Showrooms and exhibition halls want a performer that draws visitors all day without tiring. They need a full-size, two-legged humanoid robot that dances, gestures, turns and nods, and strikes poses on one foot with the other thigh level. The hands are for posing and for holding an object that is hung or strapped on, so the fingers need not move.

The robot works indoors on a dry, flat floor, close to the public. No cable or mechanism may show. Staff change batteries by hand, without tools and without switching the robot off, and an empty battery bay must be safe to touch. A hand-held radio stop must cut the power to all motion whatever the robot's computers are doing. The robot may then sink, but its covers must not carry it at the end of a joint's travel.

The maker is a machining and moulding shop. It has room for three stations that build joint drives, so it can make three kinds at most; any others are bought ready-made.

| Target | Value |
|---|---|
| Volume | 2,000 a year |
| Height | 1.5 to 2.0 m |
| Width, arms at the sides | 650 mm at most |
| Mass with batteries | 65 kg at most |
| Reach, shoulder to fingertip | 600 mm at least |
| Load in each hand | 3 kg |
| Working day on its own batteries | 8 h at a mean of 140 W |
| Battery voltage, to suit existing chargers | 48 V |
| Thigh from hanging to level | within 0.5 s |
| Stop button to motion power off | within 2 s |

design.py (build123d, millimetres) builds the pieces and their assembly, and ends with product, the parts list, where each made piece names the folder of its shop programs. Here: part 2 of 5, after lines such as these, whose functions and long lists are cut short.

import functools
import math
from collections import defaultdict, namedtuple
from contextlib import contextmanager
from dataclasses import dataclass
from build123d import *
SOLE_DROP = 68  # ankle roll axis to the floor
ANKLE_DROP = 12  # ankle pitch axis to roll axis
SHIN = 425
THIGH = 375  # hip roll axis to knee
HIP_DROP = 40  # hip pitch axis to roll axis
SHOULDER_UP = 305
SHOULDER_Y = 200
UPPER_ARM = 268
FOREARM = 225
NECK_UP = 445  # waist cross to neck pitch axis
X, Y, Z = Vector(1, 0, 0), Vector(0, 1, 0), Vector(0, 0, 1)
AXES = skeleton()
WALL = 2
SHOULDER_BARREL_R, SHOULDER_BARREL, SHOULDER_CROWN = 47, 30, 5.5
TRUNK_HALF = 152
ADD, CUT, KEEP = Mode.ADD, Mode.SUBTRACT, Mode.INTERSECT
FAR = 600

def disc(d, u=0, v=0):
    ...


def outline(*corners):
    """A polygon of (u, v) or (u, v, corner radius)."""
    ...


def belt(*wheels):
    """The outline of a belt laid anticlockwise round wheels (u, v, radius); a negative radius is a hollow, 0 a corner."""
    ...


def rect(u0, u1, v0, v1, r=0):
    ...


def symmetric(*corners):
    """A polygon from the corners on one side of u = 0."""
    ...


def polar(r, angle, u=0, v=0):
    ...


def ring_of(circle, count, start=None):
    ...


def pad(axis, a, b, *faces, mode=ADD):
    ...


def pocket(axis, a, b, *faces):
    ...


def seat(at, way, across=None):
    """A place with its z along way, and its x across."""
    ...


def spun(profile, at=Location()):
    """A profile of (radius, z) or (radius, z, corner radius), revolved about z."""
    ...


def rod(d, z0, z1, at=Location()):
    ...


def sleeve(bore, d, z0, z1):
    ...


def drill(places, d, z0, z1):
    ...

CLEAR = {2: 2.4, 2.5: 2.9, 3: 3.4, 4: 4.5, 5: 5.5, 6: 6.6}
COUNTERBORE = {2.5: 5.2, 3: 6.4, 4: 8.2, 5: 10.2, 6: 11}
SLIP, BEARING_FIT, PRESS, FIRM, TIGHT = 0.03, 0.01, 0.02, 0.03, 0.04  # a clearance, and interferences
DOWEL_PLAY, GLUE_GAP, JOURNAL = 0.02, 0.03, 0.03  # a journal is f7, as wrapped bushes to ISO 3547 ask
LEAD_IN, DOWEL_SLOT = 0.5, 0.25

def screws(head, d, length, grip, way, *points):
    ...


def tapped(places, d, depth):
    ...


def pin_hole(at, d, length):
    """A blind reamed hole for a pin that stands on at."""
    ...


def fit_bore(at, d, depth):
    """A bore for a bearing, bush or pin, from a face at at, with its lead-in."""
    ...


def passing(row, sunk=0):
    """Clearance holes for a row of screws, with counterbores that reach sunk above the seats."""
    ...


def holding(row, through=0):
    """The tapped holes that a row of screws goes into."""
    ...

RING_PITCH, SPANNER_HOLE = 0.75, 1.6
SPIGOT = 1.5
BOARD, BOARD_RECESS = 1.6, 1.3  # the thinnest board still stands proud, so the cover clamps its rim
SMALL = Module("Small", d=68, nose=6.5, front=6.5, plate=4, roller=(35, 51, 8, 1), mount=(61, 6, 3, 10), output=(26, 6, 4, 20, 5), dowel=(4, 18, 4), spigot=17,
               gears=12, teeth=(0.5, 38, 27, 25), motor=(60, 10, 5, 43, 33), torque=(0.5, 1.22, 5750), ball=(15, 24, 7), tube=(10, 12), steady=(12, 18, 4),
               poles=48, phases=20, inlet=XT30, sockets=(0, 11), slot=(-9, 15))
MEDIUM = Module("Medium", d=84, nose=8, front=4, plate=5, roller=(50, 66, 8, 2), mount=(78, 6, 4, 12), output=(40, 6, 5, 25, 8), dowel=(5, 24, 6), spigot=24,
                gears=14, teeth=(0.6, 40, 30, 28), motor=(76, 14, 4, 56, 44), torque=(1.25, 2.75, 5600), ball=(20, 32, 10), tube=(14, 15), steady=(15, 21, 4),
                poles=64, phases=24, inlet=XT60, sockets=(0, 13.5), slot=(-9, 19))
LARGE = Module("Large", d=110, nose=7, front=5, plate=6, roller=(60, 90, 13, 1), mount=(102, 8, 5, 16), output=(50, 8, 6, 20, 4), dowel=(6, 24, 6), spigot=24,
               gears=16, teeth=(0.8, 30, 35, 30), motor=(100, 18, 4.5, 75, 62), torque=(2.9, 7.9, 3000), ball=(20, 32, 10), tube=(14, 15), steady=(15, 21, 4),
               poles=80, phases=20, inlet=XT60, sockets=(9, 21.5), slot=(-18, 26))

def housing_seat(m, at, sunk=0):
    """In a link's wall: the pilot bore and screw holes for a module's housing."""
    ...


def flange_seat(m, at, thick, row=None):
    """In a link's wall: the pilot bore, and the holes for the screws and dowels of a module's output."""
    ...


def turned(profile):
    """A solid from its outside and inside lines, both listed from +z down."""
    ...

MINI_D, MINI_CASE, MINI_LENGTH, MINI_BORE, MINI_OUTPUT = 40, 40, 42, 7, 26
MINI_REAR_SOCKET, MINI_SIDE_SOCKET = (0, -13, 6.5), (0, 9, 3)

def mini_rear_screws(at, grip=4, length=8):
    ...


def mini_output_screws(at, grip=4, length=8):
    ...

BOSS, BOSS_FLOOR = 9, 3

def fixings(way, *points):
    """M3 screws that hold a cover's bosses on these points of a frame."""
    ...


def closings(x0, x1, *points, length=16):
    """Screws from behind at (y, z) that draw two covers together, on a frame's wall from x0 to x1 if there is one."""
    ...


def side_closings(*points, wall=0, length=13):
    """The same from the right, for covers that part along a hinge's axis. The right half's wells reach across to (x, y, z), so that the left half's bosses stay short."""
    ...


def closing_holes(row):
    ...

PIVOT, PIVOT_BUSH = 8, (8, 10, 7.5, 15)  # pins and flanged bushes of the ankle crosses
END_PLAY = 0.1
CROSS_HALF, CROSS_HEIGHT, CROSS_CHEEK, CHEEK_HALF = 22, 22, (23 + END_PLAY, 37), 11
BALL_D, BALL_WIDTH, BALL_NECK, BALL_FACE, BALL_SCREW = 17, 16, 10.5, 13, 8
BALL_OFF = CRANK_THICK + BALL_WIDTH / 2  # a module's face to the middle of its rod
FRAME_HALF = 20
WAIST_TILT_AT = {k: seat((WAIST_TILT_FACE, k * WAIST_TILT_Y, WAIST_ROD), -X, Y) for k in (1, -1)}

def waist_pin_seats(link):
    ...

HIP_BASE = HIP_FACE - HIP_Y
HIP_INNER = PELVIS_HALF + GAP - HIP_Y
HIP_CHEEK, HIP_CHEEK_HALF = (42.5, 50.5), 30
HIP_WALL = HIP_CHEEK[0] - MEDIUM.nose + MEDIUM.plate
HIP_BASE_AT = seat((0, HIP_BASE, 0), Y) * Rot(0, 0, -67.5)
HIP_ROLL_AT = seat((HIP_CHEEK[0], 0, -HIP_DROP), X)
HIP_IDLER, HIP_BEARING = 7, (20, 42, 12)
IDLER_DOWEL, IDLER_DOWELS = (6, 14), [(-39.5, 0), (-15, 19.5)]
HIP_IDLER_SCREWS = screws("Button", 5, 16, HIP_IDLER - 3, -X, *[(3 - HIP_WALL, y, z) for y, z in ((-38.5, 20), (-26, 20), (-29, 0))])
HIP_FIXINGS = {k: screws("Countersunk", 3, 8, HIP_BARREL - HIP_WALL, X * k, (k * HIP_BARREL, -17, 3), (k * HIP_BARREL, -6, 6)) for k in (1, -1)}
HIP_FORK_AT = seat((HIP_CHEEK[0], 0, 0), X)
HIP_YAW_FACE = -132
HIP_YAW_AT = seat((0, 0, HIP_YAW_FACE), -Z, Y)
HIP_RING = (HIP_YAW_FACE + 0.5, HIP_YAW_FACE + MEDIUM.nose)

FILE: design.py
HIP_CHEEK_SCREWS = screws("Button", 4, 16, 8, -X, *[(-HIP_CHEEK[1], y, sum(HIP_RING) / 2) for y in (-26, -17.5, 17.5)])
HIP_CHEEK_DOWEL, HIP_CHEEK_DOWELS, HIP_CHEEK_SEAT = (4, 12), [(y, sum(HIP_RING) / 2) for y in (11, -11)], 5.5
HIP_STOP = {k: seat((-k * sum(HIP_CHEEK) / 2, 24, HIP_RING[0] - 4), Z) for k in (1, -1)}  # ends the thigh's turn just past its travel: behind on the left, before on the right
STOP_PIN = (5, 16)
HIP_FORK_TIE, HIP_TIE = -32, (-17, 10.5)  # cable ties: on the fork, and under the bracket's shelf
HIP_CLOSINGS = closings(*HIP_CHEEK, (16, -58), (-16, -58), length=19)


def make_hip_bracket():
    face, back, (lug, under) = HIP_WALL - MEDIUM.plate, HIP_IDLER - HIP_WALL, HIP_TIE
    with BuildPart() as bracket:
        pad("x", face, HIP_WALL, belt((0, -HIP_DROP, 44), (-28, 20, 5), (HIP_INNER, 25, 0), (HIP_INNER, -HIP_DROP, 0)))
        pad("x", back, face, rect(HIP_INNER, -28, -HIP_DROP, 30))
        pad("x", back, -15.5, outline((-28, -8), (-21, -3), (-9, 16, 6), (-9, 27, 6), (-28, 30)))
        pocket("x", -FAR, face, disc(MEDIUM.d + 2, 0, -HIP_DROP))
        pad("y", HIP_BASE, HIP_INNER, disc(76))
        pad("y", -28, lug + 5, rect(-7, 7, under, under + 3, 1))
        pocket("z", under, under + 3, *[disc(CLEAR[3], x, lug) for x in (3.5, -3.5)])
        for y, z in IDLER_DOWELS:
            pin_hole(seat((back, y, z), X), IDLER_DOWEL[0], IDLER_DOWEL[1] - HIP_IDLER)
        housing_seat(MEDIUM, HIP_ROLL_AT)
        flange_seat(LARGE, HIP_BASE_AT, 23)
        drill(LARGE.output_screws(HIP_BASE_AT).places, COUNTERBORE[6], 0, 40)
        holding(HIP_IDLER_SCREWS)
        holding(HIP_FIXINGS[1], through=MEDIUM.plate)
    return bracket.part


def journal(at, bearing, shoulder):
    """A hollow stub for a fork's idle bearing, standing on at."""
    r, end = (bearing[0] + BEARING_FIT) / 2, shoulder + bearing[2]
    add(spun([(0, 0), (r + 1.2, 0), (r + 1.2, shoulder), (r, shoulder), (r, end - LEAD_IN), (r - LEAD_IN, end), (0, end)], at))
    drill([at], bearing[0] - 7, -10, end)


def make_hip_idler():
    with BuildPart() as idler:
        pad("x", -HIP_WALL, HIP_IDLER - HIP_WALL, belt((0, -HIP_DROP, 17), (-4, 6, 6), (-15, 19.5, 7), (-38.5, 20, 6.5), (-37, -3, 8)))
        pocket("x", -HIP_WALL, HIP_IDLER - HIP_WALL, *[disc(IDLER_DOWEL[0] + DOWEL_PLAY, *point) for point in IDLER_DOWELS])
        journal(seat((-HIP_WALL, 0, -HIP_DROP), -X), HIP_BEARING, HIP_CHEEK[0] - HIP_WALL)
        passing(HIP_IDLER_SCREWS, 3)
        holding(HIP_FIXINGS[-1], through=HIP_IDLER)
    return idler.part


def hip_cheek_outline():
    return belt((0, 0, 27), (-HIP_CHEEK_HALF, -112, 0), (-HIP_CHEEK_HALF, HIP_RING[0], 0), (HIP_CHEEK_HALF, HIP_RING[0], 0), (HIP_CHEEK_HALF, -112, 0))


def make_hip_fork():
    with BuildPart() as fork:
        pad("x", *HIP_CHEEK, hip_cheek_outline())
        pad("z", *HIP_RING, symmetric((24, -50, 24), (38, -30, 8), (HIP_CHEEK[0], -30), (HIP_CHEEK[0], 30), (38, 30, 8), (24, 50, 24)))
        flange_seat(MEDIUM, HIP_FORK_AT, 8)
        housing_seat(MEDIUM, HIP_YAW_AT, 2.5)
        pocket("z", HIP_RING[0], HIP_RING[0] + 2.5, rect(-FAR, -30, -6, 6))
        pocket("x", HIP_CHEEK[0] + 4, HIP_CHEEK[1], symmetric((4.5, -66), (4.5, -14, 3), (10, -4)))  # cable way
        pocket("x", *HIP_CHEEK, rect(-9.5, 9.5, -72, -50, 4), rect(-9.5, 17, -72, -63, 4), rect(-16, 16, -112, -84, 6))
        pocket("x", *HIP_CHEEK, *[disc(CLEAR[3], y, HIP_FORK_TIE) for y in (8, -8)])
        closing_holes(HIP_CLOSINGS)
        holding(HIP_CHEEK_SCREWS)
        pin_hole(HIP_STOP[-1], *STOP_PIN)
        for y, z in HIP_CHEEK_DOWELS:
            pin_hole(seat((-HIP_CHEEK[0], y, z), X), HIP_CHEEK_DOWEL[0], HIP_CHEEK_SEAT)
    return fork.part


def make_hip_cheek():
    with BuildPart() as cheek:
        pad("x", -HIP_CHEEK[1], -HIP_CHEEK[0], hip_cheek_outline())
        pad("x", -HIP_CHEEK[0] - HIP_BEARING[2], -HIP_CHEEK[1], disc(HIP_BEARING[1] + 7))
        fit_bore(seat((-HIP_CHEEK[0], 0, 0), X), HIP_BEARING[1] + GLUE_GAP, HIP_BEARING[2])
        pocket("x", -HIP_CHEEK[1], -HIP_CHEEK[0], rect(-22, 22, -114, -33, 8), *[disc(HIP_CHEEK_DOWEL[0] + DOWEL_PLAY, *point) for point in HIP_CHEEK_DOWELS])
        pocket("x", -HIP_CHEEK[0] - 1, -HIP_CHEEK[0], rect(-7, 7, -FAR, HIP_RING[0] + 6, 6.5))  # clears a screw's head
        passing(HIP_CHEEK_SCREWS)
        pin_hole(HIP_STOP[1], *STOP_PIN)
    return cheek.part


# ---------------------------------------------------------------- thigh and knee
# The link's lever is 34 at mid travel and 10 in a full squat. The controller holds its pull to 15 kN: that gives the peak torque from 10 to 114 degrees,
# and the rated torque over the whole travel. The crank is held on both sides of the link, by the drive's bearing and by a bush in the outrigger.
KNEE_DRIVE, KNEE_CRANK, KNEE_LEAD = (6, -207), 34, 30  # the shin's pin stands KNEE_LEAD ahead of straight up
KNEE_PIN = polar(KNEE_CRANK, 90 - KNEE_LEAD)
KNEE_LINK = (-KNEE_DRIVE[0], -THIGH - KNEE_DRIVE[1])
KNEE_CHEEK, KNEE_EYE, BRACE = (24.5, 36.5), 20.5, (-49, -44)
THIGH_SIDE = (22.5, 36.5)
KNEE_FACE = THIGH_SIDE[0] + LARGE.nose
KNEE_AT, KNEE_CRANK_AT = seat((KNEE_DRIVE[0], KNEE_FACE, KNEE_DRIVE[1]), Y, -X), Rot(0, 0, 67.5)
KNEE_BUSH, LINK_BUSH, CRANK_BUSH, THRUST_WASHER = (25, 28, 12), (20, 22, 12), (35, 39, 10), (25, 40, 1.5)
KNEE_SHAFT = (-KNEE_CHEEK[1], KNEE_CHEEK[1])
KNEE_HEAD, KNEE_SHAFT_BORE, KNEE_CABLE_HOLE = 22.8, 13, 11
KNEE_POST, KNEE_POST_SEAT = 22, 40  # the shank of the shin's steel pin, and how deep it is pressed in
BRACE_TIE = -258
KNEE_DISC, LINK_PLAY, LINK_EYE, LINK_SHANK = 7.6, 0.2, 15, 11
STUB, STUB_HEIGHT, SLEEVE_CAP = 17, LINK_BUSH[2] + 2 * LINK_PLAY, 1  # both pins are steel stubs in hardened sleeves, whose caps keep the link on
SLEEVE_SCREW = screws("Button", 6, 10, SLEEVE_CAP, Z, (0, 0, STUB_HEIGHT + SLEEVE_CAP))
CRANK_STUB, STUB_ROOT = STUB - 0.08, 0.5  # the crank's stub stays as hardened, so it has more room for its bond; the radius at its foot
CRANK_NECK = 2.5  # beside the link the crank's journal is cut away this far past its axis
CRANK_NECK_D, CRANK_NECK_TOP = 35.3, KNEE_DISC + STUB_HEIGHT + 0.6  # up to here it stays as milled; above, it is ground
OUTRIGGER, OUTRIGGER_DOWELS = (51, 61), [(-4, -146), (-2, -264)]
OUTRIGGER_SCREWS = screws("Button", 6, 25, 15, Y, *[(x, THIGH_SIDE[1] + 15, z) for x, z in ((-15, -146), (7, -146), (-12, -268.5))])
THIGH_TOP, THIGH_BLOCK = (HIP_YAW_FACE - 11, HIP_YAW_FACE), (-14, 30, -312, -293)
THIGH_TOP_AT = seat((0, 0, HIP_YAW_FACE), -Z)
THIGH_TOP_SCREWS = MEDIUM.output_screws(THIGH_TOP_AT, (30, THIGH_TOP[1] - THIGH_TOP[0]))
THIGH_TIE_AT = seat((-20, -26, THIGH_TOP[0]), -Z, Y)
CHEEK_TOP, CHEEK_PAD = -276, 5  # the steel cheek beside the link bears its whole pull: its upper edge, and the back of the pad that it is pinned to
CHEEK_DOWEL, CHEEK_DOWELS = (10, 24), [(8, -285), (8, -301)]
CHEEK_STOP_GAPS = (0.6, 0.1)  # from the shin's pin to the cheek's stops, with the knee straight and fully bent
CHEEK_SCREWS = screws("Button", 6, 20, 8.4, Y, *[(x, KNEE_CHEEK[0] + 8.4, z) for x in (-6.5, 22.5) for z in (-284, -305)])
BRACE_SCREWS = [screws("Button", 4, 16, 5, -Y, *[(x, BRACE[0], HIP_YAW_FACE - 4) for x in (-17, 10, 20)]),
                screws("Button", 5, 25, 14.5, -Y, *[(x, BRACE[0] + 10, -304) for x in (-4, 20)])]
THIGH_CLOSINGS = side_closings((58, 27, -146), (-56, 27, -146), (52, 29, -300))
THIGH_FIXINGS = fixings(-Y, (-17, BRACE[0], -165), (18, BRACE[0], -270))


def make_thigh_frame():
    x0, x1, z0, _ = THIGH_BLOCK
    side = belt((27, HIP_YAW_FACE, 0), (-27, HIP_YAW_FACE, 0), (-27, -146, 0), (*KNEE_DRIVE, 57), (x0, CHEEK_TOP + 0.5, 0), (x1, CHEEK_TOP + 0.5, 0), (*KNEE_DRIVE, 57), (39, -140, -12))
    with BuildPart() as frame:
        pad("y", CHEEK_PAD, KNEE_CHEEK[0], rect(x0, x1, z0, KNEE_DRIVE[1] - LARGE.d / 2 - 1))
        pad("y", *THIGH_SIDE, side)
        pocket("y", THIGH_SIDE[0] + LARGE.plate, THIGH_SIDE[1], rect(-FAR, FAR, KNEE_DRIVE[1] - 34, KNEE_DRIVE[1] + 34))
        pad("y", BRACE[1], THIGH_SIDE[0], rect(-27, 27, *THIGH_TOP))
        pad("y", -KNEE_CHEEK[0], CHEEK_PAD, rect(*THIGH_BLOCK))
        housing_seat(LARGE, KNEE_AT, THIGH_SIDE[1] - THIGH_SIDE[0] - LARGE.plate)
        flange_seat(MEDIUM, THIGH_TOP_AT, THIGH_TOP_SCREWS.grip, THIGH_TOP_SCREWS)
        pocket("y", -KNEE_CHEEK[0], KNEE_CHEEK[0], *[disc(CHEEK_DOWEL[0] - PRESS, *point) for point in CHEEK_DOWELS])
        for row in (*BRACE_SCREWS, CHEEK_SCREWS):
            holding(row)
        holding(OUTRIGGER_SCREWS, through=THIGH_SIDE[1] - THIGH_SIDE[0])
        tapped([OUTRIGGER_SCREWS.places[-1] * Pos(0, 0, -OUTRIGGER_SCREWS.grip)], OUTRIGGER_SCREWS.d, THIGH_SIDE[1] - THIGH_SIDE[0] + 1)  # this one ends in the cheek's pad
        for x, z in OUTRIGGER_DOWELS:
            pin_hole(seat((x, THIGH_SIDE[1], z), -Y), IDLER_DOWEL[0], IDLER_DOWEL[1] / 2)
    return frame.part


def make_knee_cheek():
    """It hooks round the way of the shin's pin, and stops it just past both ends of the knee's travel. The robot sinks onto its lower horn when the drives are off."""
    x0, x1, z0, _ = THIGH_BLOCK
    straight, bent = [(*polar(KNEE_CRANK, 90 - KNEE_LEAD - end, 0, -THIGH), -KNEE_POST / 2 - gap) for end, gap in zip(AXES["left knee"].travel, CHEEK_STOP_GAPS)]
    with BuildPart() as cheek:
        pad("y", KNEE_CHEEK[0], THIGH_SIDE[1], belt((x1 - 3, CHEEK_TOP - 3, 3), (x0 + 3, CHEEK_TOP - 3, 3), (-20, -314, -6), (-21, -349, 18), (-6, -419, 7), bent,
                                                    (0, -THIGH, KNEE_EYE), straight, (x1 - 10, z0 - 4, 10)))
        fit_bore(seat((0, THIGH_SIDE[1], -THIGH), Y), KNEE_BUSH[1], THIGH_SIDE[1] - KNEE_CHEEK[0])
        pocket("y", KNEE_CHEEK[0], THIGH_SIDE[1], *[disc(CHEEK_DOWEL[0] + DOWEL_PLAY, *point) for point in CHEEK_DOWELS])
        passing(CHEEK_SCREWS, 4)
    return cheek.part


def make_thigh_brace():
    x0, x1, z0, z1 = THIGH_BLOCK
    with BuildPart() as brace:
        pad("y", *BRACE, outline((26, HIP_YAW_FACE, 3), (-23, HIP_YAW_FACE, 3), (-23, -250, 40), (x0, z1), (x0, z0), (x1, z0), (x1, z1), (34, -250, 40), (34, -165, 40)))
        pad("y", BRACE[1], -KNEE_CHEEK[1], rect(*THIGH_BLOCK))
        pad("y", -KNEE_CHEEK[1], -KNEE_CHEEK[0], belt((0, -THIGH, KNEE_EYE), (x1, z0, 0), (x1, z1, 0), (x0, z1, 0), (x0, z0, 0), (x0 - 39, -330, -40)))
        pocket("y", *BRACE, rect(-12, 18, -246, -141, 8), *[disc(CLEAR[4], x, BRACE_TIE) for x in (-2, 8)])
        fit_bore(seat((0, -KNEE_CHEEK[0], -THIGH), Y), KNEE_BUSH[1], KNEE_CHEEK[1] - KNEE_CHEEK[0])
        passing(BRACE_SCREWS[0])
        passing(BRACE_SCREWS[1], 10)
        holding(THIGH_FIXINGS, through=5)
    return brace.part


def make_knee_crank():
    stub, tip = CRANK_STUB / 2, KNEE_DISC + STUB_HEIGHT
    with BuildPart() as crank:
        pad("z", 0, KNEE_DISC, belt((0, 0, 33), (KNEE_CRANK, 0, 11)))
        add(spun([(0, 0), (stub + 1, 0), (stub + 1, KNEE_DISC), (stub, KNEE_DISC, STUB_ROOT), (stub, tip - LEAD_IN), (stub - LEAD_IN, tip), (0, tip)], Pos(KNEE_CRANK, 0)))
        flange_seat(LARGE, KNEE_CRANK_AT, KNEE_DISC)
        r, top = (CRANK_BUSH[0] - JOURNAL) / 2, OUTRIGGER[1] - KNEE_FACE
        add(spun([(0, SPIGOT + 1), (CRANK_NECK_D / 2, SPIGOT + 1), (CRANK_NECK_D / 2, CRANK_NECK_TOP), (r, CRANK_NECK_TOP), (r, top - LEAD_IN), (r - LEAD_IN, top), (0, top)]))
        pocket("z", KNEE_DISC, CRANK_NECK_TOP, rect(-r - 1, r + 1, -CRANK_NECK, FAR))
        pocket("y", -CRANK_NECK - 4.5, 0, rect(10, r + 5, KNEE_DISC, CRANK_NECK_TOP, 4.1))  # the link's eye comes here when the knee is straight
        pocket("z", 0, KNEE_DISC + STUB_HEIGHT, disc(SLEEVE_SCREW.d, KNEE_CRANK, 0))
    return crank.part


def make_knee_outrigger():
    """Bridges the crank from the frame above the drive to the frame below it, behind the link's sweep."""
    (x, z), eye = KNEE_DRIVE, CRANK_BUSH[1] / 2 + 5.5
    head, foot = [(7, -146, 8), (-15, -146, 8)], [(-12, -268.5, 7), (-2, -264, 6)]
    with BuildPart() as outrigger:
        pad("y", THIGH_SIDE[1], OUTRIGGER[1], belt(*head), belt(*foot))
        pad("y", *OUTRIGGER, belt(*head, *foot, (x + 7, z - 33, -7), (x, z, eye), (x + 8.5, z + 33, -7)))
        pocket("y", OUTRIGGER[1] - 2.5, FAR, rect(-FAR, FAR, -FAR, z - 35))  # the cover narrows toward the knee
        fit_bore(seat((x, OUTRIGGER[0], z), -Y), CRANK_BUSH[1], CRANK_BUSH[2])
        pocket("y", THIGH_SIDE[1], OUTRIGGER[1], *[disc(IDLER_DOWEL[0] + DOWEL_PLAY, *point) for point in OUTRIGGER_DOWELS])
        passing(OUTRIGGER_SCREWS, 10)
    return outrigger.part


def knee_pin_profile():
    """Its z = 0 is the root of the stub."""
    r, stub, end = KNEE_POST / 2, (STUB - GLUE_GAP) / 2, KNEE_HEAD - KNEE_POST_SEAT - KNEE_FACE - KNEE_DISC
    outside = [(stub - 0.4, STUB_HEIGHT), (stub, STUB_HEIGHT - 0.4), (stub, 0.5), (stub + 0.5, 0), (r, 0), (r, end + 1), (r - 0.5, end)]
    return outside, [(0, STUB_HEIGHT), (0, end)]


def make_knee_pin():
    with BuildPart() as pin:
        add(turned(knee_pin_profile()))
        holding(SLEEVE_SCREW)
    return pin.part


def make_knee_link():
    length, blend = math.hypot(*KNEE_LINK), 25
    out = LINK_SHANK / 2 + blend
    along = math.ceil(math.sqrt((LINK_EYE + blend) ** 2 - out ** 2)) + 2
    bone = belt((0, 0, LINK_EYE), (-out, -along, -blend), (-out, along - length, -blend), (0, -length, LINK_EYE), (out, along - length, -blend), (out, -along, -blend))
    with BuildPart() as link:
        pad("y", 0, LINK_BUSH[2], bone.rotate(Axis.Z, math.degrees(math.asin(KNEE_LINK[0] / length))))
        for u, v in ((0, 0), KNEE_LINK):
            fit_bore(seat((u, LINK_BUSH[2], v), Y), LINK_BUSH[1], LINK_BUSH[2])
    return link.part


def pin_sleeve_profile():
    r, top, bore = (LINK_BUSH[0] - JOURNAL) / 2, STUB_HEIGHT + SLEEVE_CAP, STUB / 2
    outside = [(r + 2, top), (r + 2, STUB_HEIGHT), (r, STUB_HEIGHT), (r, LINK_PLAY + 0.4), (r - 0.4, LINK_PLAY)]
    return outside, [(3.2, top), (3.2, STUB_HEIGHT), (bore, STUB_HEIGHT), (bore, LINK_PLAY + LEAD_IN), (bore + LEAD_IN, LINK_PLAY)]


def make_pin_sleeve():
    with BuildPart() as pin:
        add(turned(pin_sleeve_profile()))
    return pin.part


def knee_shaft_profile():
    r, (start, end), bore = (KNEE_BUSH[0] - JOURNAL) / 2, KNEE_SHAFT, KNEE_SHAFT_BORE / 2
    return [(r - 0.6, end), (r, end - 0.6), (r, start + 0.6), (r - 0.6, start)], [(bore + 1, end), (bore, end - 1), (bore, start + 1), (bore + 1, start)]


def make_knee_shaft():
    with BuildPart() as shaft:
        add(turned(knee_shaft_profile()))
        pocket("x", 0, KNEE_BUSH[0], disc(KNEE_CABLE_HOLE))  # the cable leaves here for the shin
    return shaft.part


# ---------------------------------------------------------------- shin, ankle and foot
SHIN_HALF, SHIN_SIDE, SHIN_BORE = 14, 39, (20, 138)  # half its depth and width; its bore and how deep that is drilled
ANKLE_FACE = -SHIN_HALF + SMALL.plate - SMALL.nose
ANKLE_DRIVE = {1: -132, -1: -205}
ANKLE_AT = {k: seat((ANKLE_FACE, 0, z), -X, Y * -k) for k, z in ANKLE_DRIVE.items()}
ANKLE_CROSS_HALF, PRONG, POST = 19, (20 + END_PLAY, 28), (13 + END_PLAY, 21)
HEEL_BALL = Vector(ANKLE_FACE - BALL_OFF, 17.5, ANKLE_DROP)
ANKLE_ROD = {k: SHIN + z for k, z in ANKLE_DRIVE.items()}
SHIN_CLOSINGS = side_closings((50, 15, -66), (-50, 15, -258))
CALF_CLOSING = screws("Tapping", 2.9, 13, BOSS_FLOOR, Y, (-59, BOSS_FLOOR - 20, -175))
SHIN_FIXINGS = {k: fixings(Y * k, (2, k * SHIN_SIDE, -168)) for k in (1, -1)}
CALF_FIXINGS = fixings(-X, (-SHIN_HALF, 0, -318), (-SHIN_HALF, 0, -378))
TAB_SCREWS = {k: screws("Button", 2.5, 8, BOSS_FLOOR, Y * k, *[(u, k * (PRONG[1] + BOSS_FLOOR), v - SHIN) for u, v in ring_of(20, 3, 90)]) for k in (1, -1)}
SOLE, FOOT_PLATE = 7, 5
FOOT_TOP = SOLE + FOOT_PLATE - SOLE_DROP
FOOT_SCREWS = screws("Countersunk", 5, 12, FOOT_PLATE, -Z, *[(x, y, SOLE - SOLE_DROP) for x in (-28, 16, 60) for y in (14, -14)])


def make_shin_frame():
    """It carries the yaw torque of the planted foot: solid under the knee, a deep ring round each drive, and a drilled tube down to the ankle."""
    floor, crotch = SMALL.plate - SHIN_HALF, 30 - SHIN
    with BuildPart() as frame:
        pad("x", -SHIN_HALF, SHIN_HALF, symmetric((PRONG[1], -SHIN), (PRONG[1], -389, 14), (SHIN_HALF, -374, 20), (SHIN_HALF, -248, 25), (SHIN_SIDE, -221, 36), (SHIN_SIDE, -116, 36),
                                                  (SHIN_HALF - 1, -88, 25), (SHIN_HALF - 1, -56, 30), (KNEE_HEAD, -34, 12), (KNEE_HEAD, -30)))
        pad("y", -PRONG[1], PRONG[1], disc(2 * SHIN_HALF, 0, -SHIN))
        pad("y", -KNEE_HEAD, KNEE_HEAD, belt((0, 0, KNEE_EYE), (-SHIN_HALF, -30, 0), (SHIN_HALF, -30, 0), (*KNEE_PIN, 16.5)))
        upper, lower, r = *ANKLE_DRIVE.values(), SMALL.d / 2 + 0.7
        pocket("x", floor, SHIN_HALF, belt((0, upper, r), (-26, (upper + lower) / 2, -9), (0, lower, r), (26, (upper + lower) / 2, -9)))
        pocket("x", -FAR, FAR, rect(-PRONG[0], PRONG[0], -FAR, crotch, 6))
        bore, depth = SHIN_BORE[0] / 2, SHIN_BORE[1]
        add(spun([(0, crotch), (bore, crotch), (bore, crotch + depth), (0, crotch + depth + 0.6 * bore)]), mode=CUT)
        pocket("x", -6, 30, rect(-6.5, 6.5, -45, -2, 6.4))  # cable way
        fit_bore(seat((0, -KNEE_HEAD, 0), -Y), KNEE_BUSH[0] - JOURNAL - TIGHT, 2 * KNEE_HEAD)
        fit_bore(seat((KNEE_PIN[0], KNEE_HEAD, KNEE_PIN[1]), Y), KNEE_POST - TIGHT, KNEE_POST_SEAT)
        pocket("y", -KNEE_HEAD, 0, disc(CLEAR[6], *KNEE_PIN))  # vents the seat, and takes a drift
        pocket("y", -PRONG[1], PRONG[1], disc(PIVOT - FIRM, 0, -SHIN))
        for k in (1, -1):
            housing_seat(SMALL, ANKLE_AT[k])
            holding(TAB_SCREWS[k], through=8)
            holding(SHIN_FIXINGS[k])
        holding(CALF_FIXINGS, through=SMALL.plate + 1)
    return frame.part


def make_ankle_cross():
    with BuildPart() as cross:
        pad("y", -ANKLE_CROSS_HALF, ANKLE_CROSS_HALF, disc(17))
        pad("y", -8, 8, symmetric((12, -ANKLE_DROP - 8, 1), (12, 9, 8)))
        pocket("y", -ANKLE_CROSS_HALF, ANKLE_CROSS_HALF, disc(PIVOT_BUSH[1]))
        pocket("x", -12, 12, disc(PIVOT_BUSH[1], 0, -ANKLE_DROP))
    return cross.part


def make_ankle_post():
    half = HEEL_BALL.Y - BALL_WIDTH / 2
    with BuildPart() as post:
        pad("y", -half, half, outline((-36, FOOT_TOP), (68, FOOT_TOP), (68, FOOT_TOP + 10), (POST[1], -20, 12), (POST[1], 8, 2), (POST[0], 8, 2), (POST[0], -17, 4.5), (-POST[0], -17, 4.5), (-POST[0], 8, 2),
                                      (HEEL_BALL.X + 2.5, HEEL_BALL.Z + 8, 7), (HEEL_BALL.X - 8, HEEL_BALL.Z + 8, 7.5), (HEEL_BALL.X - 8, 2, 8), (-27, -16, 12), (-36, FOOT_TOP + 10)))
        pad("y", -20, 20, rect(-36, 68, FOOT_TOP, FOOT_TOP + 7))
        pocket("y", -half, half, outline((-20, FOOT_TOP + 12, 5), (44, FOOT_TOP + 12, 4.5), (12, -26, 5), (-17, -26, 5)), disc(BALL_SCREW, HEEL_BALL.X, HEEL_BALL.Z))
        pocket("x", -45, POST[1], disc(PIVOT - FIRM))
        holding(FOOT_SCREWS, through=7)
    return post.part


def make_foot_plate():
    with BuildPart() as plate:
        pad("z", SOLE - SOLE_DROP, FOOT_TOP, belt((-52, 0, 26), (100, 0, 42), (150, 0, 27), (100, 0, 42)))
        pocket("z", SOLE - SOLE_DROP, FOOT_TOP, disc(26, -54, 0), disc(36, 104, 0), disc(26, 150, 0))
        passing(FOOT_SCREWS)
    return plate.part


# ---------------------------------------------------------------- shoulder and arm
SHOULDER_FACE = 150
SHOULDER_BASE, SHOULDER_INNER = SHOULDER_FACE - SHOULDER_Y, TRUNK_HALF + 1 - SHOULDER_Y
SHOULDER_CHEEK, SHOULDER_JOG, SHOULDER_IDLER, SHOULDER_BEARING = (32.5, 37.5), 2, 2.5, (15, 24, 5)
SHOULDER_BASE_AT = seat((0, SHOULDER_BASE, 0), Y, Z)
SHOULDER_ROLL_AT = seat((SHOULDER_CHEEK[0], 0, 0), X)
SHOULDER_CORE, BAND_WALL = 39, 2.3
SHOULDER_IDLER_SCREWS = screws("Countersunk", 3, 8, SHOULDER_IDLER, -X, *[(-SHOULDER_BARREL, SHOULDER_INNER + 4, z) for z in (-32, 21, 32)])
BAND_FIXINGS = screws("Cap", 3, 8, BAND_WALL, -Z, *[(x, SHOULDER_INNER + 4.2, -SHOULDER_CORE - BAND_WALL) for x in (12, -12)])
SHOULDER_YAW_FACE = -136
SHOULDER_FORK_TIE = -38
SHOULDER_TIE_AT = {k: seat((-21.5, k * (SHOULDER_BASE + SMALL.output[4]), k * -10), Y * k) for k in (1, -1)}
ARM_STOP = 3  # the rear cheek hangs this far into the way of the upper arm's lug
SHOULDER_YAW_AT = seat((0, 0, SHOULDER_YAW_FACE), -Z, Y)
SHOULDER_RING = (SHOULDER_YAW_FACE + 0.5, SHOULDER_YAW_FACE + SMALL.nose)
SHOULDER_CHEEK_SCREWS = screws("Countersunk", 3, 12, 5, -X, *[(-SHOULDER_CHEEK[1] - SHOULDER_JOG, y, sum(SHOULDER_RING) / 2) for y in (10.5, -10.5)])
SHOULDER_CLOSINGS = closings(SHOULDER_CHEEK[0], SHOULDER_CHEEK[1] + SHOULDER_JOG, (9, -64), (-9, -64))


def shoulder_wall():
    return belt((0, 0, SHOULDER_CORE), (SHOULDER_INNER, SHOULDER_CORE, 0), (SHOULDER_INNER, -SHOULDER_CORE, 0))


def make_shoulder_bracket():
    face, top = SHOULDER_BARREL - SMALL.plate, SHOULDER_INNER + 8
    with BuildPart() as bracket:
        pad("x", SHOULDER_IDLER - SHOULDER_BARREL, SHOULDER_BARREL, shoulder_wall())
        pocket("x", -FAR, face, rect(top, FAR, -FAR, FAR))
        pad("y", SHOULDER_BASE, SHOULDER_INNER, disc(52))
        pocket("y", SHOULDER_BASE + SMALL.output[4], top, rect(-60, 18, -17.5, 17.5, 12))  # room for the screws' heads and the cable
        housing_seat(SMALL, SHOULDER_ROLL_AT * Rot(0, 0, 90))
        flange_seat(SMALL, SHOULDER_BASE_AT, SMALL.output[4])
        for row in (SHOULDER_IDLER_SCREWS, BAND_FIXINGS):
            holding(row)
    return bracket.part


def make_shoulder_idler():
    with BuildPart() as idler:
        pad("x", -SHOULDER_BARREL, SHOULDER_IDLER - SHOULDER_BARREL, shoulder_wall())
        journal(seat((-SHOULDER_BARREL, 0, 0), -X), SHOULDER_BEARING, SHOULDER_CHEEK[0] - SHOULDER_BARREL)
        pocket("x", -SHOULDER_BARREL, 0, rect(-39, -20, -8, 8, 5.5))  # room for the drive's plug
        passing(SHOULDER_IDLER_SCREWS)
    return idler.part

def shoulder_cheek(k, end):
    """A cheek of the shoulder's fork, which steps out to pass the yaw drive."""
    a, b = SHOULDER_CHEEK
    pad("x", k * a, k * (b + SHOULDER_JOG), belt((0, 0, 19), (-19, -68, 0), (-15, -110, 0), (-15, end, 0), (15, end, 0), (15, -110, 0), (19, -68, 0)))
    pocket("x", k * b, k * FAR, rect(-30, 30, -50, 30))
    pocket("x", 0, k * (a + SHOULDER_JOG), rect(-30, 30, -FAR, -68))


def make_shoulder_fork():
    reach = SHOULDER_CHEEK[0] + SHOULDER_JOG
    with BuildPart() as fork:
        shoulder_cheek(1, SHOULDER_RING[0])
        pad("z", *SHOULDER_RING, symmetric((19, -35, 20), (30, -15, 4), (reach, -15), (reach, 15), (30, 15, 4), (19, 35, 20)))
        flange_seat(SMALL, SHOULDER_ROLL_AT, SMALL.output[4])
        housing_seat(SMALL, SHOULDER_YAW_AT, 2)
        pocket("x", SHOULDER_CHEEK[0], FAR, rect(-6.5, 12, -85, -70, 4), *[disc(CLEAR[3], y, SHOULDER_FORK_TIE) for y in (4.5, -4.5)])  # cable way and tie
        closing_holes(SHOULDER_CLOSINGS)
        holding(SHOULDER_CHEEK_SCREWS, through=11)
    return fork.part


def make_shoulder_cheek():
    with BuildPart() as cheek:
        shoulder_cheek(-1, SHOULDER_YAW_FACE - ARM_STOP)
        fit_bore(seat((-SHOULDER_CHEEK[0], 0, 0), X), SHOULDER_BEARING[1] + GLUE_GAP, SHOULDER_CHEEK[1] - SHOULDER_CHEEK[0])
        pocket("x", -FAR, 0, rect(-15, 15, -70, -22, 4), rect(-8, 8, -120, -80, 4))
        passing(SHOULDER_CHEEK_SCREWS)
    return cheek.part


ELBOW_FACE, ELBOW_CHEEK, ELBOW_STEP, ELBOW_GROOVE = 31, 9, 2.5, 4.5
ELBOW_AT = seat((0, ELBOW_FACE, -UPPER_ARM), Y, -X)
UPPER_ARM_AT = seat((0, 0, SHOULDER_YAW_FACE), -Z)
UPPER_ARM_WEB = (-25, -21)
ELBOW_CUP, ELBOW_CUP_PLAY, BOSS_WELL = 9, 0.4, 12  # the elbow's drive stands in a cup, whose rim passes the forearm's side load to a wall as deep; the cover's bosses lie in wells
ARM_TIE_AT = seat((UPPER_ARM_WEB[1], -13, -182), X, Z)
UPPER_ARM_CLOSINGS = side_closings(*[(x, ELBOW_FACE - SMALL.nose, z) for x, z in ((12, -160), (-12, -208))], wall=SMALL.plate, length=16)
FOREARM_AT = seat((0, ELBOW_FACE, 0), Y)
TWIST_REAR, FOREARM_FOOT, FOREARM_TIE = -86, 6, -24.5
TWIST_AT = seat((0, 0, TWIST_REAR), -Z, Y)
TWIST_SCREWS = mini_rear_screws(TWIST_AT, FOREARM_FOOT, 10)
FOREARM_FIXINGS = fixings(-Y, *[(x, -20.5, TWIST_REAR + FOREARM_FOOT / 2) for x in (6.5, -6.5)])
FOREARM_CLOSINGS = side_closings((26, 11, -112), (-26, 11, -112))


def make_upper_arm_frame():
    face, top, back = ELBOW_FACE - SMALL.nose, SHOULDER_YAW_FACE, UPPER_ARM_WEB[0]
    with BuildPart() as frame:
        pad("y", face - ELBOW_CUP, face + SMALL.plate, belt((0, -UPPER_ARM, 35.5), (18, -223, -12), (21, -196, 0), (21, top, 0), (back, top, 0), (back - 12, -230, -12)))
        pocket("y", face - ELBOW_CUP, face, disc(SMALL.d + ELBOW_CUP_PLAY, 0, -UPPER_ARM), *[disc(BOSS_WELL, at.position.X, at.position.Z) for at in UPPER_ARM_CLOSINGS.places])
        pad("y", -21, face, outline((21, top), (back, top), (back, -228), (UPPER_ARM_WEB[1], -228), (UPPER_ARM_WEB[1], top - SMALL.output[4], 4.1), (21, top - SMALL.output[4])))
        pocket("y", face - ELBOW_CUP, face + SMALL.plate, rect(-14, 12, -198, -170, 9))
        add(sleeve(66, 90, top - ARM_STOP - 1, top), mode=CUT)  # clears the fork's cheek
        pad("z", top - SMALL.output[4], top, outline((21, -14), (21, -8, 4.1), (38, -2, 1), (38, 2, 1), (21, 8, 4.1), (21, 14), (20, 14), (20, -14)))
        housing_seat(SMALL, ELBOW_AT)
        flange_seat(SMALL, UPPER_ARM_AT, SMALL.output[4])
        closing_holes(UPPER_ARM_CLOSINGS)
    return frame.part


def make_forearm_frame():
    outer, foot = ELBOW_FACE + ELBOW_CHEEK, TWIST_REAR + FOREARM_FOOT
    with BuildPart() as frame:
        pad("y", ELBOW_FACE, outer, belt((0, 0, 19), (-16, -54, 0), (11, -54, 0), (11, -35, 0)))
        pocket("y", outer - ELBOW_STEP, outer, outline((8.5, -60), (20, -60), (20, -18), (8.5, -36, 12)))  # clears the cover's crook
        pad("y", 22, ELBOW_FACE, rect(-11, 11, TWIST_REAR, -44))
        pad("z", TWIST_REAR, foot, symmetric((21, -20.5, 10), (21, 12), (11, 19, 4), (11, 22)))
        flange_seat(SMALL, FOREARM_AT, ELBOW_CHEEK)
        pocket("y", outer - ELBOW_GROOVE, outer, symmetric((2.6, -50), (2.6, -9), (6, 0)))  # cable way
        pocket("y", 22, outer, rect(-4.5, 4.5, -68, -46, 3), *[disc(CLEAR[3], x, FOREARM_TIE) for x in (5.5, -5.5)])
        passing(TWIST_SCREWS)
        pocket("z", TWIST_REAR, foot, disc(10), disc(14, MINI_REAR_SOCKET[1], 0))
        holding(FOREARM_FIXINGS)
    return frame.part


WRIST_TOP = FOREARM + TWIST_REAR - MINI_LENGTH
WRIST_CHEEK, WRIST_HALF, WRIST_SPAN, WRIST_CRANK = (24, 28), (24, 22), 41, 15
WRIST_FORK_AT = seat((0, 0, WRIST_TOP + MINI_LENGTH), -Z, -X)
WRIST_FORK = 6  # thick above the pitch drive
WRIST_HEEL = 35  # the block reaches this far down into the hand's fork
WRIST_FORK_SCREWS = mini_output_screws(WRIST_FORK_AT, WRIST_FORK, 10)
WRIST_PITCH_AT = seat((0, WRIST_CHEEK[0] - MINI_LENGTH, 0), Y, -X)
YOKE_CHEEK, YOKE_BRIDGE, YOKE_ROOT = (25 + END_PLAY, 28), (-43, -39), -36
WRIST_ROLL_AT = seat((MINI_LENGTH - 25, 0, WRIST_SPAN), -X, Y)
WRIST_CLOSINGS = [closings(-2.5, 2.5, (18.5, 77.5)), closings(8, 8, (-18.5, 77.5))]
WRIST_PITCH_SCREWS = mini_rear_screws(WRIST_PITCH_AT, WRIST_HALF[1] + WRIST_PITCH_AT.position.Y, 8)
WRIST_ROLL_SCREWS = mini_rear_screws(WRIST_ROLL_AT, WRIST_HALF[0] - WRIST_ROLL_AT.position.X, 12)
WRIST_CRANK_AT = Pos(0, 0, -MINI_LENGTH) * Rot(0, 0, 30)
WRIST_BUSH, WRIST_LINK = (8, 10, 4, 15), 3
WRIST_PIN, WRIST_THREAD, PIVOT_STUD, PIVOT_RELIEF = 8, 5, 3.6, (3.8, 0.8)  # the link's pins and the hand's pivots seat on their shoulders
PIVOT_SPANNER, PIVOT_SPANNER_FLOOR = ring_of(4.4, 2), 2
HAND_SCREW_POINTS, TANG = ((0, -52), (0, -66)), 2.5


def make_wrist_fork():
    under = WRIST_TOP - WRIST_FORK
    with BuildPart() as fork:
        pad("y", WRIST_CHEEK[0], WRIST_CHEEK[0] + WRIST_FORK, belt((0, 0, 14), (11, under, 0), (11, WRIST_TOP, 0), (-11, WRIST_TOP, 0), (-11, under, 0)))
        pocket("y", WRIST_CHEEK[1], FAR, rect(-20, 20, -20, 20))
        pad("z", under, WRIST_TOP, belt((0, 0, 14), (11, WRIST_CHEEK[0], 0), (-11, WRIST_CHEEK[0], 0)))
        pad("y", 10, WRIST_CHEEK[0], symmetric((2.5, 73), (2.5, under, 5.2), (9, under), (9, WRIST_TOP)))
        passing(WRIST_FORK_SCREWS)
        passing(mini_output_screws(WRIST_PITCH_AT))
        pocket("z", under, WRIST_TOP, disc(10))
        closing_holes(WRIST_CLOSINGS[0])
    return fork.part


def make_wrist_block():
    """The black block that holds both wrist drives across each other."""
    x, y = WRIST_HALF
    floor_y, floor_x, r = WRIST_PITCH_AT.position.Y, WRIST_ROLL_AT.position.X, MINI_D / 2 + 0.2
    with BuildPart() as block:
        pad("x", -x, x, belt((0, WRIST_SPAN, y), (8 - y, -y, 8), (0, 16 - WRIST_HEEL, 16), (y - 8, -y, 8)))
        pocket("y", floor_y, y, disc(2 * r), rect(-7, floor_x, 0, 31, 5.5))
        pocket("x", -x, floor_x, disc(2 * r, 0, WRIST_SPAN))
        pocket("y", -y, floor_y, rect(-7, 7, -17, -4, 3), rect(-7, floor_x, 16, 31, 5.5))  # the plugs are reached here
        passing(WRIST_PITCH_SCREWS)
        passing(WRIST_ROLL_SCREWS)
        pocket("x", -x, x, disc(WRIST_THREAD))
    return block.part


def make_wrist_crank():
    with BuildPart() as crank:
        pad("z", 0, 3, belt((0, 0, 14), (WRIST_CRANK, 0, 5.5)))
        passing(mini_output_screws(WRIST_CRANK_AT, 3))
        pocket("z", 0, 3, disc(WRIST_THREAD, WRIST_CRANK, 0))
    return crank.part


def make_wrist_link():
    with BuildPart() as link:
        pad("x", -WRIST_LINK, 0, belt((0, 0, 6.5), (0, -WRIST_SPAN, 6.5)))
        pocket("x", -WRIST_LINK, 0, *[disc(WRIST_PIN + 0.05, 0, z) for z in (0, -WRIST_SPAN)])
    return link.part


def make_shoulder_screw():
    core, r = WRIST_THREAD / 2, WRIST_PIN / 2
    with BuildPart() as screw:
        add(spun([(0, -3), (core, -3), (core, 0), (r, 0), (r, 3.4), (r + 1.5, 3.4), (r + 1.5, 5.4), (0, 5.4)]))
        pocket("z", 2.4, 5.4, outline(*ring_of(4.6, 6)))
    return screw.part


def wrist_pivot_profile():
    r, stud, top, (core, relief) = (WRIST_PIN - JOURNAL) / 2, WRIST_THREAD / 2, YOKE_CHEEK[1] - WRIST_HALF[0] - END_PLAY, PIVOT_RELIEF
    outside = [(r - 0.3, top), (r, top - 0.3), (r, 0), (core / 2, 0), (core / 2, -relief), (stud, -relief), (stud, 0.4 - PIVOT_STUD), (stud - 0.4, -PIVOT_STUD)]
    return outside, [(0, top), (0, -PIVOT_STUD)]


def make_wrist_pivot():
    """It ends flush with the yoke, as the link passes over it; a pin spanner turns it."""
    with BuildPart() as pivot:
        add(turned(wrist_pivot_profile()))
        pocket("z", PIVOT_SPANNER_FLOOR, FAR, *[disc(SPANNER_HOLE, u, v) for u, v in PIVOT_SPANNER])
    return pivot.part


def make_hand_yoke():
    with BuildPart() as yoke:
        for k in (1, -1):
            pad("x", k * YOKE_CHEEK[0], k * YOKE_CHEEK[1], belt((0, 0, 8), (-7, YOKE_ROOT, 0), (7, YOKE_ROOT, 0), (WRIST_CRANK, 0, 5)))
        pad("y", -7, 7, symmetric((YOKE_CHEEK[1], YOKE_BRIDGE[0]), (YOKE_CHEEK[1], YOKE_ROOT), (YOKE_CHEEK[0], YOKE_ROOT), (YOKE_CHEEK[0], YOKE_BRIDGE[1], 2.6)))
        pad("y", -TANG, TANG, symmetric((8, -72, 4), (8, YOKE_BRIDGE[0])))
        pocket("x", -FAR, FAR, disc(WRIST_BUSH[1]))
        pocket("x", -FAR, 0, disc(WRIST_THREAD, WRIST_CRANK, 0))
        pocket("y", -TANG, TANG, *[disc(3, *point) for point in HAND_SCREW_POINTS])
    return yoke.part


# ---------------------------------------------------------------- trunk, neck and head
SHOULDER_PITCH_AT = {k: seat((0, k * SHOULDER_FACE, SHOULDER_UP), Y * k, Z * k) for k in (1, -1)}
FRAME_END, FRAME_TOP, RAIL, ARCH = SHOULDER_FACE - SMALL.nose, 364, 40, (50, 67)
SHOULDER_PLATE_SCREWS = {k: screws("Countersunk", 4, 12, SMALL.plate, Y * k, *[(x, k * (FRAME_END + SMALL.plate), SHOULDER_UP + z) for x in (12, -12) for z in (RAIL, -RAIL)]) for k in (1, -1)}
BAY_HALF, BAY_HEIGHT, BAYS = 66, 90, (138, 233)
PACK_BACK, PACK_FRONT, PACK_HALF = -84, 44, BAY_HALF - 0.3
LATCH, LATCH_BARB, LATCH_PLAY = (40, 14, 2.5), 2, 0.2  # length, width, thickness; how far it catches behind the frame
BUFFER, BUFFER_Y = (14, 30, 1.5), 56  # foam on the deck presses each pack back against its latches
LIFT_Y, LIFT_THREAD, LIFT_HOLE = 80, 8, 14  # long eye bolts go in here, to hang the robot in its stand or on a tether
STANDOFF, DECK = 25, 3
DECK_X = FRAME_HALF + STANDOFF
DECK_POINTS = [(k * 70, z) for k in (1, -1) for z in (136, 326)]
DECK_TIE, DECK_TIES = 82, (200, 255)  # slots for cable ties
DOCKS, DOCK_HOLE, FEET = (BAYS[0] + BAY_HEIGHT - 12, BAYS[1] + BAY_HEIGHT - 12), 12.5, 3
DOCK_NOSE, DOCK_BACK, DOCK_BODY = (17.4, 12.4, 8), DECK + 6, (19, 16)  # the nose: width, height, and how far it enters the pack
# An empty dock stays live from the other pack, so it has the sockets, each sunk in a hole of its own. The pack has the pins, down in its well;
# they are dead until its four short signal pins, which mate last, find the dock.
Contact = namedtuple("Contact", "pin socket sunk engaged places")
CONTACT_PITCH, CONTACT_UP = 7, 2
CONTACTS = {"Dock contact": Contact(3.5, 5, 3, 4.5, [(k * CONTACT_PITCH / 2, CONTACT_UP) for k in (1, -1)]),
            "Dock signal contact": Contact(1, 1.8, 3, 2.5, [(u, -3.2) for u in (-4.5, -1.5, 1.5, 4.5)])}
DOCK_SCREWS = screws("Cap", 3, 6, FEET, X, *[(DECK_X + DECK + FEET, k * DOCK_HOLE, z) for z in DOCKS for k in (1, -1)])
PACK_RELEASE, PACK_BUTTON = rect(-38, 38, 48, 56, 2), disc(7, 0, 41.5)
PACK_LIGHTS = [disc(3, y, 70) for y in (-12, -4, 4, 12)]
POWER_BOARD, POWER_STANDOFF = (150, 100), 6
POWER_HOLES = [*[(u * 70, v * 45) for u in (1, -1) for v in (1, -1)], (0, -45), (2.5, 18)]
POWER_AT = seat((DECK_X + DECK + POWER_STANDOFF, 0, 125), X, Y)
# Sockets: kind, middle of the mouth, turn (0 opens upward), steady current and fuse in A, and how far beside it its CAN socket lies
Outlet = namedtuple("Outlet", "kind x y turn amps fuse beside", defaults=(0, 0, 0))
POWER_SOCKETS = {"lower pack": Outlet("XT60", -10, 50, 0, 28), "upper pack": Outlet("XT60", 8, 50, 0, 28),
                 "left leg": Outlet("terminal", 13, -50, 180, 18, 25, -12), "right leg": Outlet("terminal", -13, -50, 180, 18, 25, 12),
                 "waist yaw": Outlet("XT30", -42, -50, 180, 5, 15, 12), "waist tilt": Outlet("XT30", 42, -50, 180, 5, 15, -12),
                 "left arm": Outlet("XT30", 75, 20, 270, 4, 10, 12), "right arm": Outlet("XT30", -75, 20, 90, 4, 10, -12),
                 "head": Outlet("Micro-Fit 4", -43, 50, 0, 1, 2), "motion computer": Outlet("Micro-Fit 2", 47.5, 50, 0, 0.5, 1), "vision computer": Outlet("Micro-Fit 2", -27, 50, 0, 0.5, 1),
                 "buses": Outlet("GH 15", 29, 50, 0), "stop receiver": Outlet("PH 5", -58.5, 44, 0, 0.05, 0.5)}
SOCKET_PEGS, PEG_BACK = {"Micro-Fit 4": (2.35, -2.35), "Micro-Fit 2": (0,)}, 4.6
POWER_REFS = {name: f"J{n}" for n, name in enumerate([*POWER_SOCKETS, *[f"{name} CAN" for name, socket in POWER_SOCKETS.items() if socket.beside]], 1)}
RECEIVER_AT, RECEIVER, RECEIVER_HOLES = seat((DECK_X + DECK, -64, 193), X, Y), (30, 26, 13), [(10.5, 8.5), (-10.5, -8.5)]
RECEIVER_SCREWS = screws("Button", 3, 16, RECEIVER[2], X, *[(RECEIVER_AT * Pos(u, v, RECEIVER[2])).position for u, v in RECEIVER_HOLES])
BUSES = {"left leg": 1, "right leg": 2, "waist yaw": 3, "waist tilt": 3, "left arm": 4, "right arm": 5, "head": 6}
COMPUTER, COMPUTER_HOLES = (62, 84, 18), [(0, 47), (0, -47)]
COMPUTER_AT = {k: seat((DECK_X + DECK, k * 46, 260), X, Y) for k in (1, -1)}
SPEAKER_AT, SPEAKER = seat((DECK_X + DECK, 0, 339), X, Y), (40, 16, 7)
FAN, FAN_HOLES = (40, 10), [(16, 16), (-16, -16)]
CHEST_POINTS, CHEST_PILLAR = [(y, z) for y in (82.5, -82.5) for z in (165, 285)], (35, 8, 7)  # pillars stand in the chest's short bosses: length, stud, depth of thread
CHEST_STUDS = screws("Tapping", 2.9, CHEST_PILLAR[1], 0, -X, *[(DECK_X + DECK + CHEST_PILLAR[0], y, z) for y, z in CHEST_POINTS])
CHEST_SCREWS = screws("Cap", 3, 8, DECK, -X, *[(DECK_X, y, z) for y, z in CHEST_POINTS])
BACK_FIXINGS = fixings(-X, *[(-FRAME_HALF, k * y, z) for k in (1, -1) for y, z in ((84, 258), (76, 53))])
FLANK_FIXINGS = {k: fixings(Y * k, (0, k * 74, 190), (0, k * 89, 60)) for k in (1, -1)}
VENT_FIXINGS = fixings(-X, (-FRAME_HALF, 0, 129), (-FRAME_HALF, 0, 72))
NECK_PLATE = 4
NECK_SCREWS = screws("Button", 4, 12, NECK_PLATE, Z, *[(x, y, FRAME_TOP + NECK_PLATE) for x in (12, -12) for y in (30, -30)])
NECK_YAW_AT = seat((0, 0, FRAME_TOP + NECK_PLATE), Z, -Y)
NECK_BASE = FRAME_TOP + NECK_PLATE + MINI_LENGTH - NECK_UP
NECK_BRACKET_AT = Pos(0, 0, NECK_BASE - MINI_LENGTH) * Rot(0, 0, 30)
NECK_PITCH_AT = seat((0, -20, 0), Y, Z)
CARRIER_ARM, CARRIER_FACE = (22, 26), (40, 44)
VISOR_POINTS = [(14, 72), (-14, 72)]
VISOR_STUDS = screws("Tapping", 2.9, CHEST_PILLAR[1], 0, -X, *[(CARRIER_FACE[1] + CHEST_PILLAR[0], y, z) for y, z in VISOR_POINTS])
VISOR_SCREWS = screws("Cap", 3, 8, 4, -X, *[(CARRIER_FACE[0], y, z) for y, z in VISOR_POINTS])
HEAD_FIXINGS = fixings(Y, (18, CARRIER_ARM[1], 70), (18, CARRIER_ARM[1], 112))
HEAD_CLOSINGS = side_closings((-72, 29, 100), (20, 36, 180))
DISPLAY_AT, DISPLAY = seat((CARRIER_FACE[1], 0, 106), X, Y), (76, 44, 26)
CAMERA_AT, CAMERA, CAMERA_BASE = seat((CARRIER_FACE[1], 0, 142), X, Y), (80, 18, 14), 60
HEAD_UNIT_SCREWS = screws("Cap", 3, 8, 4, -X, *[(CARRIER_FACE[0], y, z) for y in (14, -14) for z in (106, 142)])


def make_trunk_frame():
    """A solid arch between the two tilt drives joins the cheeks that stand on the waist's cross; the cables pass under it."""
    floor, low, high, (inner, outer) = SMALL.plate - FRAME_HALF, SHOULDER_UP - RAIL, SHOULDER_UP + RAIL, CROSS_CHEEK
    with BuildPart() as frame:
        pad("x", -FRAME_HALF, FRAME_HALF, symmetric((inner, 36, 6), (inner, -CHEEK_HALF), (outer, -CHEEK_HALF), (outer, 36, 8), (89, 44, 10), (89, 132, 2), (74, 142, 8), (74, 241, 6),
                                                    (FRAME_END, low - 5), (FRAME_END, low + 5), (74, low + 5, 8), (74, high - 5, 8), (FRAME_END, high - 5), (FRAME_END, high + 5),
                                                    (LIFT_Y + 12, FRAME_TOP, 20), (22, FRAME_TOP), (22, 338, 8)))
        for k in (1, -1):
            pocket("x", k * CHEEK_HALF, k * FRAME_HALF, rect(-60, 60, -20, 8))
            pocket("x", k * (CHEEK_HALF + 4), k * FRAME_HALF, rect(-60, 60, -20, 28))
            pocket("x", floor, FRAME_HALF, outline((k * 76, 246, 5.5), (k * 140, 266, 5.5), (k * 76, 266, 5.5)))
            pocket("x", -FRAME_HALF, FRAME_HALF, outline((k * 27, 329, 6), (k * 65, 329, 6), (k * 65, 352, 6), (k * 27, 352, 6)))
        pocket("x", floor, FRAME_HALF, rect(-14, 14, 20, ARCH[0], 6), symmetric((20, ARCH[1], 12), (38, 51, 12), (85, 47, 5.5), (85, 123, 12), (60, 133, 12)))
        pocket("x", -FRAME_HALF, FRAME_HALF, *[rect(-BAY_HALF, BAY_HALF, z, z + BAY_HEIGHT, 9) for z in BAYS])
        waist_pin_seats("trunk")
        for k in (1, -1):
            housing_seat(SMALL, WAIST_TILT_AT[k])
            holding(SHOULDER_PLATE_SCREWS[k])
            holding(FLANK_FIXINGS[k], through=8)
            tapped([Pos(0, k * LIFT_Y, FRAME_TOP)], LIFT_THREAD, 16)
        tapped([seat((FRAME_HALF, y, z), X) for y, z in DECK_POINTS], 3, 7)
        holding(NECK_SCREWS, through=13)
        for row in (VENT_FIXINGS, BACK_FIXINGS):
            holding(row, through=SMALL.plate)
    return frame.part


def make_shoulder_plate():
    with BuildPart() as plate:
        pad("y", FRAME_END, FRAME_END + SMALL.plate, belt((0, SHOULDER_UP, 35), (12, SHOULDER_UP + RAIL, 6), (-12, SHOULDER_UP + RAIL, 6), (0, SHOULDER_UP, 35), (-12, SHOULDER_UP - RAIL, 6), (12, SHOULDER_UP - RAIL, 6)))
        housing_seat(SMALL, SHOULDER_PITCH_AT[1])
        passing(SHOULDER_PLATE_SCREWS[1])
    return plate.part


def dock_opening(z):
    wide, high, _ = DOCK_NOSE
    return grown(rect(-wide / 2, wide / 2, z - high / 2, z + high / 2, 1), 0.3)


def make_deck():
    """The plate in the chest that carries the boards and the packs' docks; x is the robot's y, and y its z."""
    with BuildPart() as deck:
        pad("z", 0, DECK, symmetric((78, 73, 8), (78, 145, 8), (88, 155, 8), (88, 292, 8), (78, 302, 8), (78, 332, 8), (24, 332, 6), (24, 349, 6)))
        pocket("z", 0, DECK, *[disc(CLEAR[3], *point) for point in DECK_POINTS], *[dock_opening(z) for z in DOCKS], rect(-46, -8, 92, 190, 8), rect(8, 46, 92, 190, 8))
        pocket("z", 0, DECK, *[rect(k * DECK_TIE - 1.2, k * DECK_TIE + 1.2, z - 3, z + 3, 1) for k in (1, -1) for z in DECK_TIES])
        pocket("z", 0, DECK, *[disc(3, u, v + POWER_AT.position.Z) for u, v in POWER_HOLES])
        pocket("z", 0, DECK, *[disc(3, u + at.position.Y, v + at.position.Z) for at in COMPUTER_AT.values() for u, v in COMPUTER_HOLES])
        for row, d in ((CHEST_SCREWS, CLEAR[3]), (DOCK_SCREWS, 3), (RECEIVER_SCREWS, 3)):
            pocket("z", 0, DECK, *[disc(d, place.position.Y, place.position.Z) for place in row.places])
    return deck.part


def make_standoff(length, stud, depth, d=3):
    with BuildPart() as standoff:
        pad("z", 0, length, outline(*ring_of(6.35, 6)))
        pad("z", -stud, 0, disc(d))
        pocket("z", length - depth, length, disc(3))
    return standoff.part


def make_pack():
    """The bar in its grip folds out as a handle, and draws both latches in; the button under it switches the pack on."""
    (length, width, thick), nose = LATCH, PACK_FRONT - DOCK_NOSE[2]
    middle, catch, socket = BAY_HEIGHT / 2, FRAME_HALF + LATCH_PLAY, DOCKS[0] - BAYS[0]
    with BuildPart() as pack:
        pad("x", PACK_BACK, PACK_FRONT, rect(-PACK_HALF, PACK_HALF, 0, BAY_HEIGHT - 0.5, 9))
        pad("x", PACK_BACK - WALL - 16, PACK_BACK, PACK_RELEASE)
        pad("x", PACK_BACK - WALL - 1, PACK_BACK, PACK_BUTTON)
        pocket("x", nose - 1, PACK_FRONT, dock_opening(socket))
        for c in CONTACTS.values():  # sprung pins, which float
            pad("x", nose - 1, nose + c.sunk + c.engaged, *[disc(c.pin, u, socket + v) for u, v in c.places])
        for k in (1, -1):  # latches that catch behind the frame
            inner, outer, tip = k * (PACK_HALF - thick), k * PACK_HALF, k * (BAY_HALF + LATCH_BARB)
            pocket("x", catch - length, PACK_FRONT, rect(inner - k * (LATCH_BARB + 1.5), k * FAR, middle - width / 2 - 2, middle + width / 2 + 2))
            pad("z", middle - width / 2, middle + width / 2, outline((catch - length, inner), (catch + 8, inner), (catch + 8, outer - k * 0.4), (catch + 1.5, tip), (catch, tip), (catch, outer), (catch - length, outer)))
    return pack.part


def make_buffer():
    with BuildPart() as buffer:
        Box(*BUFFER, align=(Align.CENTER, Align.CENTER, Align.MIN))
    return buffer.part


def make_dock():
    wide, high, deep = DOCK_NOSE
    with BuildPart() as dock:
        pad("z", PACK_FRONT - deep - DECK_X, DECK, rect(-wide / 2, wide / 2, -high / 2, high / 2, 2))
        chamfer(dock.edges().group_by(Axis.Z)[0], 1.5)
        pad("z", DECK, DOCK_BACK, rect(-DOCK_BODY[0] / 2, DOCK_BODY[0] / 2, -DOCK_BODY[1] / 2, DOCK_BODY[1] / 2, 1))
        pad("z", DECK, DECK + FEET, belt((-DOCK_HOLE, 0, 3.5), (DOCK_HOLE, 0, 3.5)))
        pocket("z", DECK, DECK + FEET, *[disc(CLEAR[3], k * DOCK_HOLE, 0) for k in (1, -1)])
        for c in CONTACTS.values():
            pocket("z", -FAR, DOCK_BACK, *[disc(c.pin + 0.2, *point) for point in c.places])
            pocket("z", PACK_FRONT - deep + c.sunk - DECK_X, DOCK_BACK, *[disc(c.socket, *point) for point in c.places])
    return dock.part


def make_dock_contact(c):
    mouth = PACK_FRONT - DOCK_NOSE[2] + c.sunk - DECK_X
    with BuildPart() as contact:
        add(rod(c.socket, mouth, DOCK_BACK))
        drill([Location()], c.pin, mouth, mouth + c.engaged + 2)
    return contact.part


def make_power_board():
    with BuildPart() as board:
        pad("z", 0, BOARD, rect(-POWER_BOARD[0] / 2, POWER_BOARD[0] / 2, -POWER_BOARD[1] / 2, POWER_BOARD[1] / 2))
        pocket("z", 0, BOARD, *[disc(3.2, *point) for point in POWER_HOLES])
        pocket("z", 0, BOARD, *[disc(3, socket.x + u, socket.y - PEG_BACK) for socket in POWER_SOCKETS.values() for u in SOCKET_PEGS.get(socket.kind, ())])
    return board.part


def make_receiver():
    w, h, t = RECEIVER
    with BuildPart() as receiver:
        pad("z", 0, t, rect(-w / 2, w / 2, -h / 2, h / 2, 3))
        pocket("z", 0, t, *[disc(CLEAR[3], *point) for point in RECEIVER_HOLES])
    return receiver.part
